**Kick-off: 1/4 in face seal tube butt weld gland**

Builders of gas boxes for chip-making tools need demountable joints between their tubing and their valves, filters and flow controllers. We will supply the gland: the half of the joint that is welded to the tube. A nut pulls it against a flat metal gasket. Plan for 50,000 a year.

**Must fit**
- Tube: 316L, 6.35 mm outside, 0.89 mm wall. It is butt welded by an orbital head without filler; the head needs 8 mm of straight 6.35 mm cylinder on our side.
- Female nut, 9/16-18 UNF: smallest thread bore 12.75 mm, back bore 9.1 mm. It goes on from the tube end before welding. Its thrust shoulder bears 4.8 mm behind the line where we touch the gasket.
- Gasket: 11.9 mm outside, 5.6 mm inside, 0.7 mm thick, in annealed nickel or 316L. The mating half seals on a 7.85 mm circle.
- Gasket retainer: clips on an 11.4 mm cylinder.

**Targets**
- Overall length 21 mm at most.
- With the nut drawn back, a component lifts out sideways without bending the tubing.
- Working pressure 351 bar at room temperature, 268 bar at a 150 °C bake and 220 bar at 315 °C, the nickel gasket's limit. Burst at 1,200 bar or more.
- Vacuum service to 1e-9 mbar. Helium leak no more than 5e-9 std cm³/s.
- Gas-side surfaces Ra 0.3 micron or smoother, with no pockets that hold gas after a purge.
- The gland survives repeated gasket changes. Tightening is 1/8 turn past finger tight, at an estimated 7 kN of thrust.

**Environment**
Nitrogen, argon and hydrogen; silane, dry chlorine and dry hydrogen chloride near room temperature only. Outside is exhausted cabinet air. Parts are delivered clean enough for high purity gas.

Materials, processes and suppliers are open.

# The design

### What the joint asks of the gland

The gland has three jobs: carry gas under pressure, pass the nut's thrust to the gasket, and seal on that gasket many times over.

The thread pitch is 25.4 / 18 = 1.41 mm, so 1/8 turn closes the joint by 0.18 mm. Shared between two halves, each can sink at most 0.09 mm into the gasket. Whatever does the sealing must work within that bite.

Pressure tries to part the joint. At 351 bar, over the 7.85 mm sealing circle, it pushes with 35.1 MPa x 48.4 mm² = 1.7 kN. The nut's 7 kN covers that, so the nut sets the strength of the head and the gas sets the strength of the tube end.

### Flat face, sharp edge or round bead

A flat face is easiest to make and hardest to nick. Over the ring from the gasket's 5.6 mm hole to a 10.6 mm face edge, 7 kN gives only 7,000 / 63.6 = 110 MPa. That is below the 170 MPa minimum yield of annealed 316L, so a steel gasket would not flow into the face.

A sharp edge goes the other way. With a 0.1 mm tip radius and the same 0.09 mm bite, the contact is 0.2 mm wide and carries about 1,400 MPa. Either the tip flattens, or the gasket gives way before the nut's full thrust builds up. Neither suits a part that outlives its gaskets.

A round bead of 0.8 mm radius, with its crest on the 7.85 mm circle, makes a contact 0.73 mm wide at full bite. That gives 7,000 / 18 = 390 MPa: enough to make the gasket flow, and below the yield I can buy in bar. The bead stands 0.4 mm proud, so the flat face around it stays 0.31 mm clear of the gasket and takes none of the load.

Nothing enters the mating half. To lift a component out sideways, the bead only has to clear its own 0.09 mm dent.

### Bar that is harder than its gasket

The gland welds to 316L tube without filler and meets the same gases, so it is 316L too. Sulphur is held at 0.005 to 0.012% for that weld.

Annealed bar fails at the bead. The root is 1.39 mm wide, so the thrust gives 7,000 / (π x 7.85 x 1.39) = 205 MPa against a yield of 170 MPa. It would also be no harder than a steel gasket. I specify cold-drawn, strain-hardened bar with at least 450 MPa yield and 250 HV at the bead's circle, tested on each lot. The root then works at under half of yield.

### Catching the nut squarely

The collar is 12.65 mm across. At the top of its tolerance it is 12.69 mm and still passes the 12.75 mm thread bore. Its flat back, between the nut's 9.1 mm bore and the rounded rim, has 49 mm² and carries 143 MPa.

If the 6.35 mm stub ran straight up to the collar, the nut's back bore would leave 1.4 mm of play to each side. An 8.9 mm neck cuts that to 0.1 mm. A cone at 60 degrees to the axis leads the nut from stub to neck.

The corner between neck and collar needs a radius for the turning tool. A plain 0.25 mm radius would reach 9.4 mm across and hold the nut off its seat. I therefore slope the last 1 mm of the neck inwards at 15 degrees, about 0.2 mm deep. The radius then ends at 9.02 mm, inside the nut's bore. With the nut pushed fully to one side, this relies on the nut's own edge being broken.

The collar is 1.8 mm thick and the head 2.6 mm long. With the bead, they make up the 4.8 mm from nut to gasket. The 11.4 mm head has a 0.4 mm lead-in and 1.95 mm of straight land for the retainer's clips.

### A tube end that the weld softens

Welding anneals the stub, so I size it on annealed yield, whatever the bar offers. The bore is 4.6 mm, close to the tube's 4.57 mm, which leaves a nominal step of 0.015 mm at the weld. The wall is 0.875 mm. With both diameters at their limits and the bore off centre, it can fall to 0.82 mm.

Taking 0.82 mm all round, the equivalent stress at the bore is 3.835 times the pressure: 135 MPa at 351 bar. A thicker wall would lower this, but would put a step in the gas path and an uneven butt under the arc.

The stub is 9.6 mm long, with 9.4 mm straight. The weld face is only deburred, by 0.05 mm, because a larger chamfer would open the butt.

### No still corner beside the gasket

The gasket's hole is wider than the bore, and its inner rim overhangs the space inside the bead. With a flat face there, the slot beside the gasket would be 0.31 mm wide. A 120 degree flare from the bead's inner foot to the bore opens it to 0.56 mm at the gasket's edge, so purge gas reaches it more easily. The flare is 0.54 mm deep, and its corners are blended so that they polish and rinse well.

### Turned from bar, even at 50,000 a year

A headed or cast blank would save metal: about three quarters of the bar becomes chips. But every working face would still need cutting, and high purity users want sound wrought metal traceable to its heat. Turning from 14.29 mm bar wins.

The first set-up cuts the weld face, stub, neck, shoulder and collar, then drills and reams the bore and parts off. The second grips the finished stub in a collet and cuts the mouth, bead and head. The bead is therefore cut last, true to the stub, and no parted face remains as a seat. The shape must give a true cylinder to grip and a bead open to the tool from both sides.

The bore is honed and the bead lapped to Ra 0.1 micron. The crest is parallel to the collar's back within 0.02 mm, under a quarter of its bite. Electropolishing, passivating and washing follow; the open bore lets the liquids drain.

### What is bought, and how it goes together

Only the bar and the protective caps are bought. Nut, gasket, retainer and tube come separately.

1. Face the tube square and slide the nut over the stub, thread towards the head. It cannot pass over the collar later.
2. Clamp stub and tube in the orbital head, purge and weld.
3. Inspect the sealing surfaces of both halves and fit a new gasket.
4. See that the gasket is in place, run the nut up by hand, then turn it 1/8 turn.
5. Test with helium.

### Check against the brief

- **Tube and weld head:** met; 6.35 mm stub, 9.4 mm straight against 8 mm.
- **Nut, gasket and retainer:** met by the sizes above with the nut centred. Pushed fully to one side, the nut needs an edge broken by at least 0.06 mm to seat flat; to be tested on sample nuts. If theirs is sharper, the relief must slope at 20 degrees, which ends the radius at 8.89 mm, within the neck.
- **Length:** met; 18.3 mm against 21 mm.
- **Sideways removal:** not shown yet. Nothing enters the mating half, but the tubing must give 0.09 mm endwise at each joint to clear the dent; this has to be worked out for the builders' tube runs.
- **Working pressure:** met by calculation in the stub; the seal's hold when hot is to be tested. The stub sees 135 MPa at 351 bar, 103 MPa at 268 bar and 84 MPa at 220 bar. Annealed yields are 170, 130 and 107 MPa at those temperatures.
- **Burst:** 485 MPa tensile strength x 2 x 0.82 / 6.32 = 126 MPa, or 1,260 bar against 1,200. The margin is thin, so it is to be tested on welded samples.
- **Vacuum and helium leak:** to be tested.
- **Gas-side finish:** met by specification; Ra 0.25 micron on bore and mouth.
- **Gases and cleanliness:** 316L suits the dry gases listed; cleanliness after washing is to be tested.
- **No gas pockets:** the gland has no blind holes; purging beside the gasket is to be tested.
- **Repeated gasket changes:** the bead stays below yield on paper at room temperature, at 390 MPa against 450 MPa. The bar's yield at 150 °C and 315 °C must be had from the mill and compared; to be tested, including after bakes.

Three weak spots stay open. The bead stands proud, so a knock can reach it, and one radial scratch leaks. Tightening without a gasket ruins it. Since the gland is welded on, a damaged one must be cut off. Each bead is therefore inspected at 10x and capped until use. That doesn't guard it during gasket changes: the fitting instructions must call for a cap on every opened joint and a look for the gasket before tightening. Builders have still to be asked whether they can work with a gland that must be cut out.

design.py (build123d, millimetres) builds the pieces and their assembly, and ends with product, the parts list, where each made piece names the folder of its shop programs. Its other words: bodies: what moves as one, the first standing still; order: each copy with the way it comes from, and how far; stands: false if it is held, hung or bolted down; mounted: what a wall, door or bench holds; part_of: the larger machine; yearly: how many are made in a year; spec: the ratings, loads, sizes and flows of such a product; tolerances: datums, sizes and fits that matter, by piece.

FILE: design.py
"""Face seal gland, 1/4 in, with a short tube butt weld stub: one turned piece of 316L.

The stub is welded to a gas line. A nut bears on the back of the collar and presses the bead
into a flat metal gasket. Nut, gasket and tube are sold apart.
"""
from math import radians, sqrt, tan

from build123d import *


LENGTH = 18.3  # weld face to the bead's crest

# Weld end 6.35, for tube 1/4 x 0.035 in
STUB_D = 6.35
STUB_LENGTH = 9.6
BORE_D = 4.6  # runs straight through
WELD_EDGE = 0.05  # deburred only, so that the butt closes

# Neck, for the 9.1 back bore of a face seal 1/4 nut
NECK_D = 8.9
CONE_ANGLE = 60  # against the axis
RELIEF_WIDTH = 1.0  # keeps the corner radius clear of the nut
RELIEF_ANGLE = 15  # sets the relief's depth
BLEND_R = 0.25  # cone and relief; the same at the head's root, bead and mouth

# Collar and head of a face seal 1/4 gland; the collar passes the nut's 9/16-18 UNF thread
COLLAR_D = 12.65
COLLAR_WIDTH = 1.8
COLLAR_BACK = 4.8  # from the crest
COLLAR_EDGE_R = 0.3
HEAD_D = 11.4
HEAD_EDGE = 0.4  # lead-in for the clips of a gasket retainer

# Round bead of a face seal 1/4, for its gasket 11.9 x 5.6 x 0.7
BEAD_D = 7.85  # circle of the crest
BEAD_HEIGHT = 0.4  # proud of the head's face
BEAD_R = 0.8
BEAD_PARALLEL = 0.02  # crest to the collar's back: under a quarter of its bite into the gasket
BEAD_RA = 0.1  # microns
WETTED_RA = 0.25  # microns, bore and mouth
MOUTH_ANGLE = 120  # flare from the bead's inner foot to the bore

# Places along the axis, from the weld face
NECK_Z = STUB_LENGTH + (NECK_D - STUB_D) / 2 / tan(radians(CONE_ANGLE))
SHOULDER_Z = LENGTH - COLLAR_BACK
HEAD_Z = SHOULDER_Z + COLLAR_WIDTH
FACE_Z = LENGTH - BEAD_HEIGHT

RELIEF_D = NECK_D - 2 * RELIEF_WIDTH * tan(radians(RELIEF_ANGLE))
BEAD_WIDTH = 2 * sqrt(BEAD_R**2 - (BEAD_R - BEAD_HEIGHT) ** 2)
MOUTH_D = BEAD_D - BEAD_WIDTH
MOUTH_Z = FACE_Z - (MOUTH_D - BORE_D) / 2 / tan(radians(MOUTH_ANGLE / 2))
AXIS_HEIGHT = COLLAR_D / 2

# Strain-hardened bar: annealed 316L would yield under the nut and be no harder than a steel gasket
MATERIAL = "stainless steel 316L"
MIN_YIELD_MPA = 450
MIN_HARDNESS_HV = 250  # on the bar's section, at the bead's circle
STOCK_CONDITION = [
    "cold drawn and strain hardened, ASTM A479 and SEMI F20 general purpose",
    f"yield {MIN_YIELD_MPA} MPa min, {MIN_HARDNESS_HV} HV min at dia {BEAD_D}, tested on each lot",
    "sulphur 0.005 to 0.012 per cent, for welding without filler",
]

WORKING_BAR = 351  # at room temperature
RANGE_C = [-28, 538]
# The weld anneals the stub, so the hot pressure follows the yield of annealed 316L (deg C: MPa)
WELD_YIELD_MPA = {38: 170, 150: 130, 315: 107, 538: 90}
BAR_AT_C = {c: WORKING_BAR * mpa // max(WELD_YIELD_MPA.values()) for c, mpa in WELD_YIELD_MPA.items()}
NUT_NEWTONS = 7000  # estimated thrust at 1/8 turn past finger tight


def corners(sketch, *points):
    """The vertices of a sketch at these points."""
    return [sketch.vertices().sort_by_distance(point)[0] for point in points]


def gland_section(crest_z=LENGTH):
    """Half section: x is the radius, y runs along the axis from the weld face to the crest."""
    weld_face = [(BORE_D / 2, 0), (STUB_D / 2, 0)]
    cone = [(STUB_D / 2, STUB_LENGTH), (NECK_D / 2, NECK_Z)]
    neck_end = (NECK_D / 2, SHOULDER_Z - RELIEF_WIDTH)
    relief_root = (RELIEF_D / 2, SHOULDER_Z)
    collar = [(COLLAR_D / 2, SHOULDER_Z), (COLLAR_D / 2, HEAD_Z)]
    head_root = (HEAD_D / 2, HEAD_Z)
    head_edge = (HEAD_D / 2, FACE_Z)
    bead_foot = (MOUTH_D / 2 + BEAD_WIDTH, FACE_Z)
    mouth = [(MOUTH_D / 2, FACE_Z), (BORE_D / 2, MOUTH_Z)]
    with BuildSketch() as section:
        with BuildLine():
            Polyline(*mouth, *weld_face, *cone, neck_end, relief_root, *collar, head_root, head_edge, bead_foot)
            ThreePointArc(bead_foot, (BEAD_D / 2, crest_z), mouth[0])
        make_face()
        fillet(corners(section, *cone, relief_root, head_root, bead_foot, *mouth), BLEND_R)
        fillet(corners(section, *collar), COLLAR_EDGE_R)
        chamfer(corners(section, head_edge), HEAD_EDGE)
        chamfer(corners(section, *weld_face), WELD_EDGE)
    return section.sketch


def make_gland():
    with BuildPart() as gland:
        with BuildSketch(Plane.XZ):
            add(gland_section())
        revolve(axis=Axis.Z)
    return gland.part


if __name__ == "__main__":
    assembly = Compound(children=[
        Location((0, 0, AXIS_HEIGHT), (0, 90, 0)) * make_gland(),  # Gland-1
    ])

product = {
    "name": "Face seal tube butt weld gland, 1/4 in",
    "yearly": 50000,
    "pieces": {"Gland": {"folder": "gland", "material": MATERIAL, "condition": STOCK_CONDITION,
                         "finish": "polished stainless steel"}},  # the polish is electrolytic
    "bodies": {"gland": ["Gland-1"]},
    "order": [{"put": ["Gland-1"]}],
    "stands": False,
    "mounted": ["Gland-1"],  # held by its weld to the line and by the nut
    "part_of": "process gas line",
    "tolerances": {"Gland": {
        "general": "ISO 2768-fH",
        "datums": [[HEAD_D / 2, 0, SHOULDER_Z], [STUB_D / 2, 0, STUB_LENGTH / 2]],
        "features": [
            {"at": [STUB_D / 2, 0, STUB_LENGTH / 2], "size": [-0.03, 0.03], "ra": 0.4},
            {"at": [BORE_D / 2, 0, STUB_LENGTH / 2], "size": [-0.03, 0.03], "position": 0.05, "ra": WETTED_RA,
             "note": "the same Ra on the flared mouth, up to the bead"},
            {"at": [NECK_D / 2, 0, (NECK_Z + SHOULDER_Z) / 2], "size": "js10"},
            {"at": [COLLAR_D / 2, 0, (SHOULDER_Z + HEAD_Z) / 2], "size": "js10"},
            {"at": [HEAD_D / 2, 0, (HEAD_Z + FACE_Z) / 2], "size": "js10"},
            {"at": [(HEAD_D - 2 * HEAD_EDGE + BEAD_D + BEAD_WIDTH) / 4, 0, FACE_Z], "place": 0.05},
            # The crest is gauged by a flat that lies on it, from the collar's back
            {"at": [BEAD_D / 2, 0, LENGTH], "place": 0.02, "parallel": BEAD_PARALLEL, "ra": BEAD_RA,
             "note": "sealing bead: no scratch, step or nick at 10x, on every piece"},
        ],
    }},
    "spec": {
        "size": [LENGTH, COLLAR_D, COLLAR_D],
        "grams": 6,
        "mates": [
            ["Gland-1", "face seal 1/4 gland", [LENGTH, 0, AXIS_HEIGHT], [1, 0, 0]],
            ["Gland-1", "weld end 6.35", [0, 0, AXIS_HEIGHT], [-1, 0, 0]],
        ],
        "bar": WORKING_BAR,
        "bar_at_c": BAR_AT_C,
        "vacuum": ["Gland-1"],
        "mbar": 1e-9,
        "bake_c": 150,
        "range_c": RANGE_C,  # the gland alone; nickel gaskets end at 315, copper at 204
        "celsius": RANGE_C,
        "wetted": ["Gland-1"],
        "meets": ["N2", "Ar", "H2", "SiH4", "dry Cl2", "dry HCl"],  # the last three near room temperature only
        "flows": [{"of": "process gas", "bar": WORKING_BAR, "bore": BORE_D,
                   "in": [WELD_EDGE, 0, AXIS_HEIGHT], "out": [MOUTH_Z, 0, AXIS_HEIGHT]}],
        "loads": [
            {"in": "Gland-1", "bar": WORKING_BAR},
            # Spread round the back of the collar and borne by the gasket at the bead
            {"on": "Gland-1", "newtons": NUT_NEWTONS, "way": [1, 0, 0], "at": [SHOULDER_Z, 0, AXIS_HEIGHT]},
        ],
    },
}
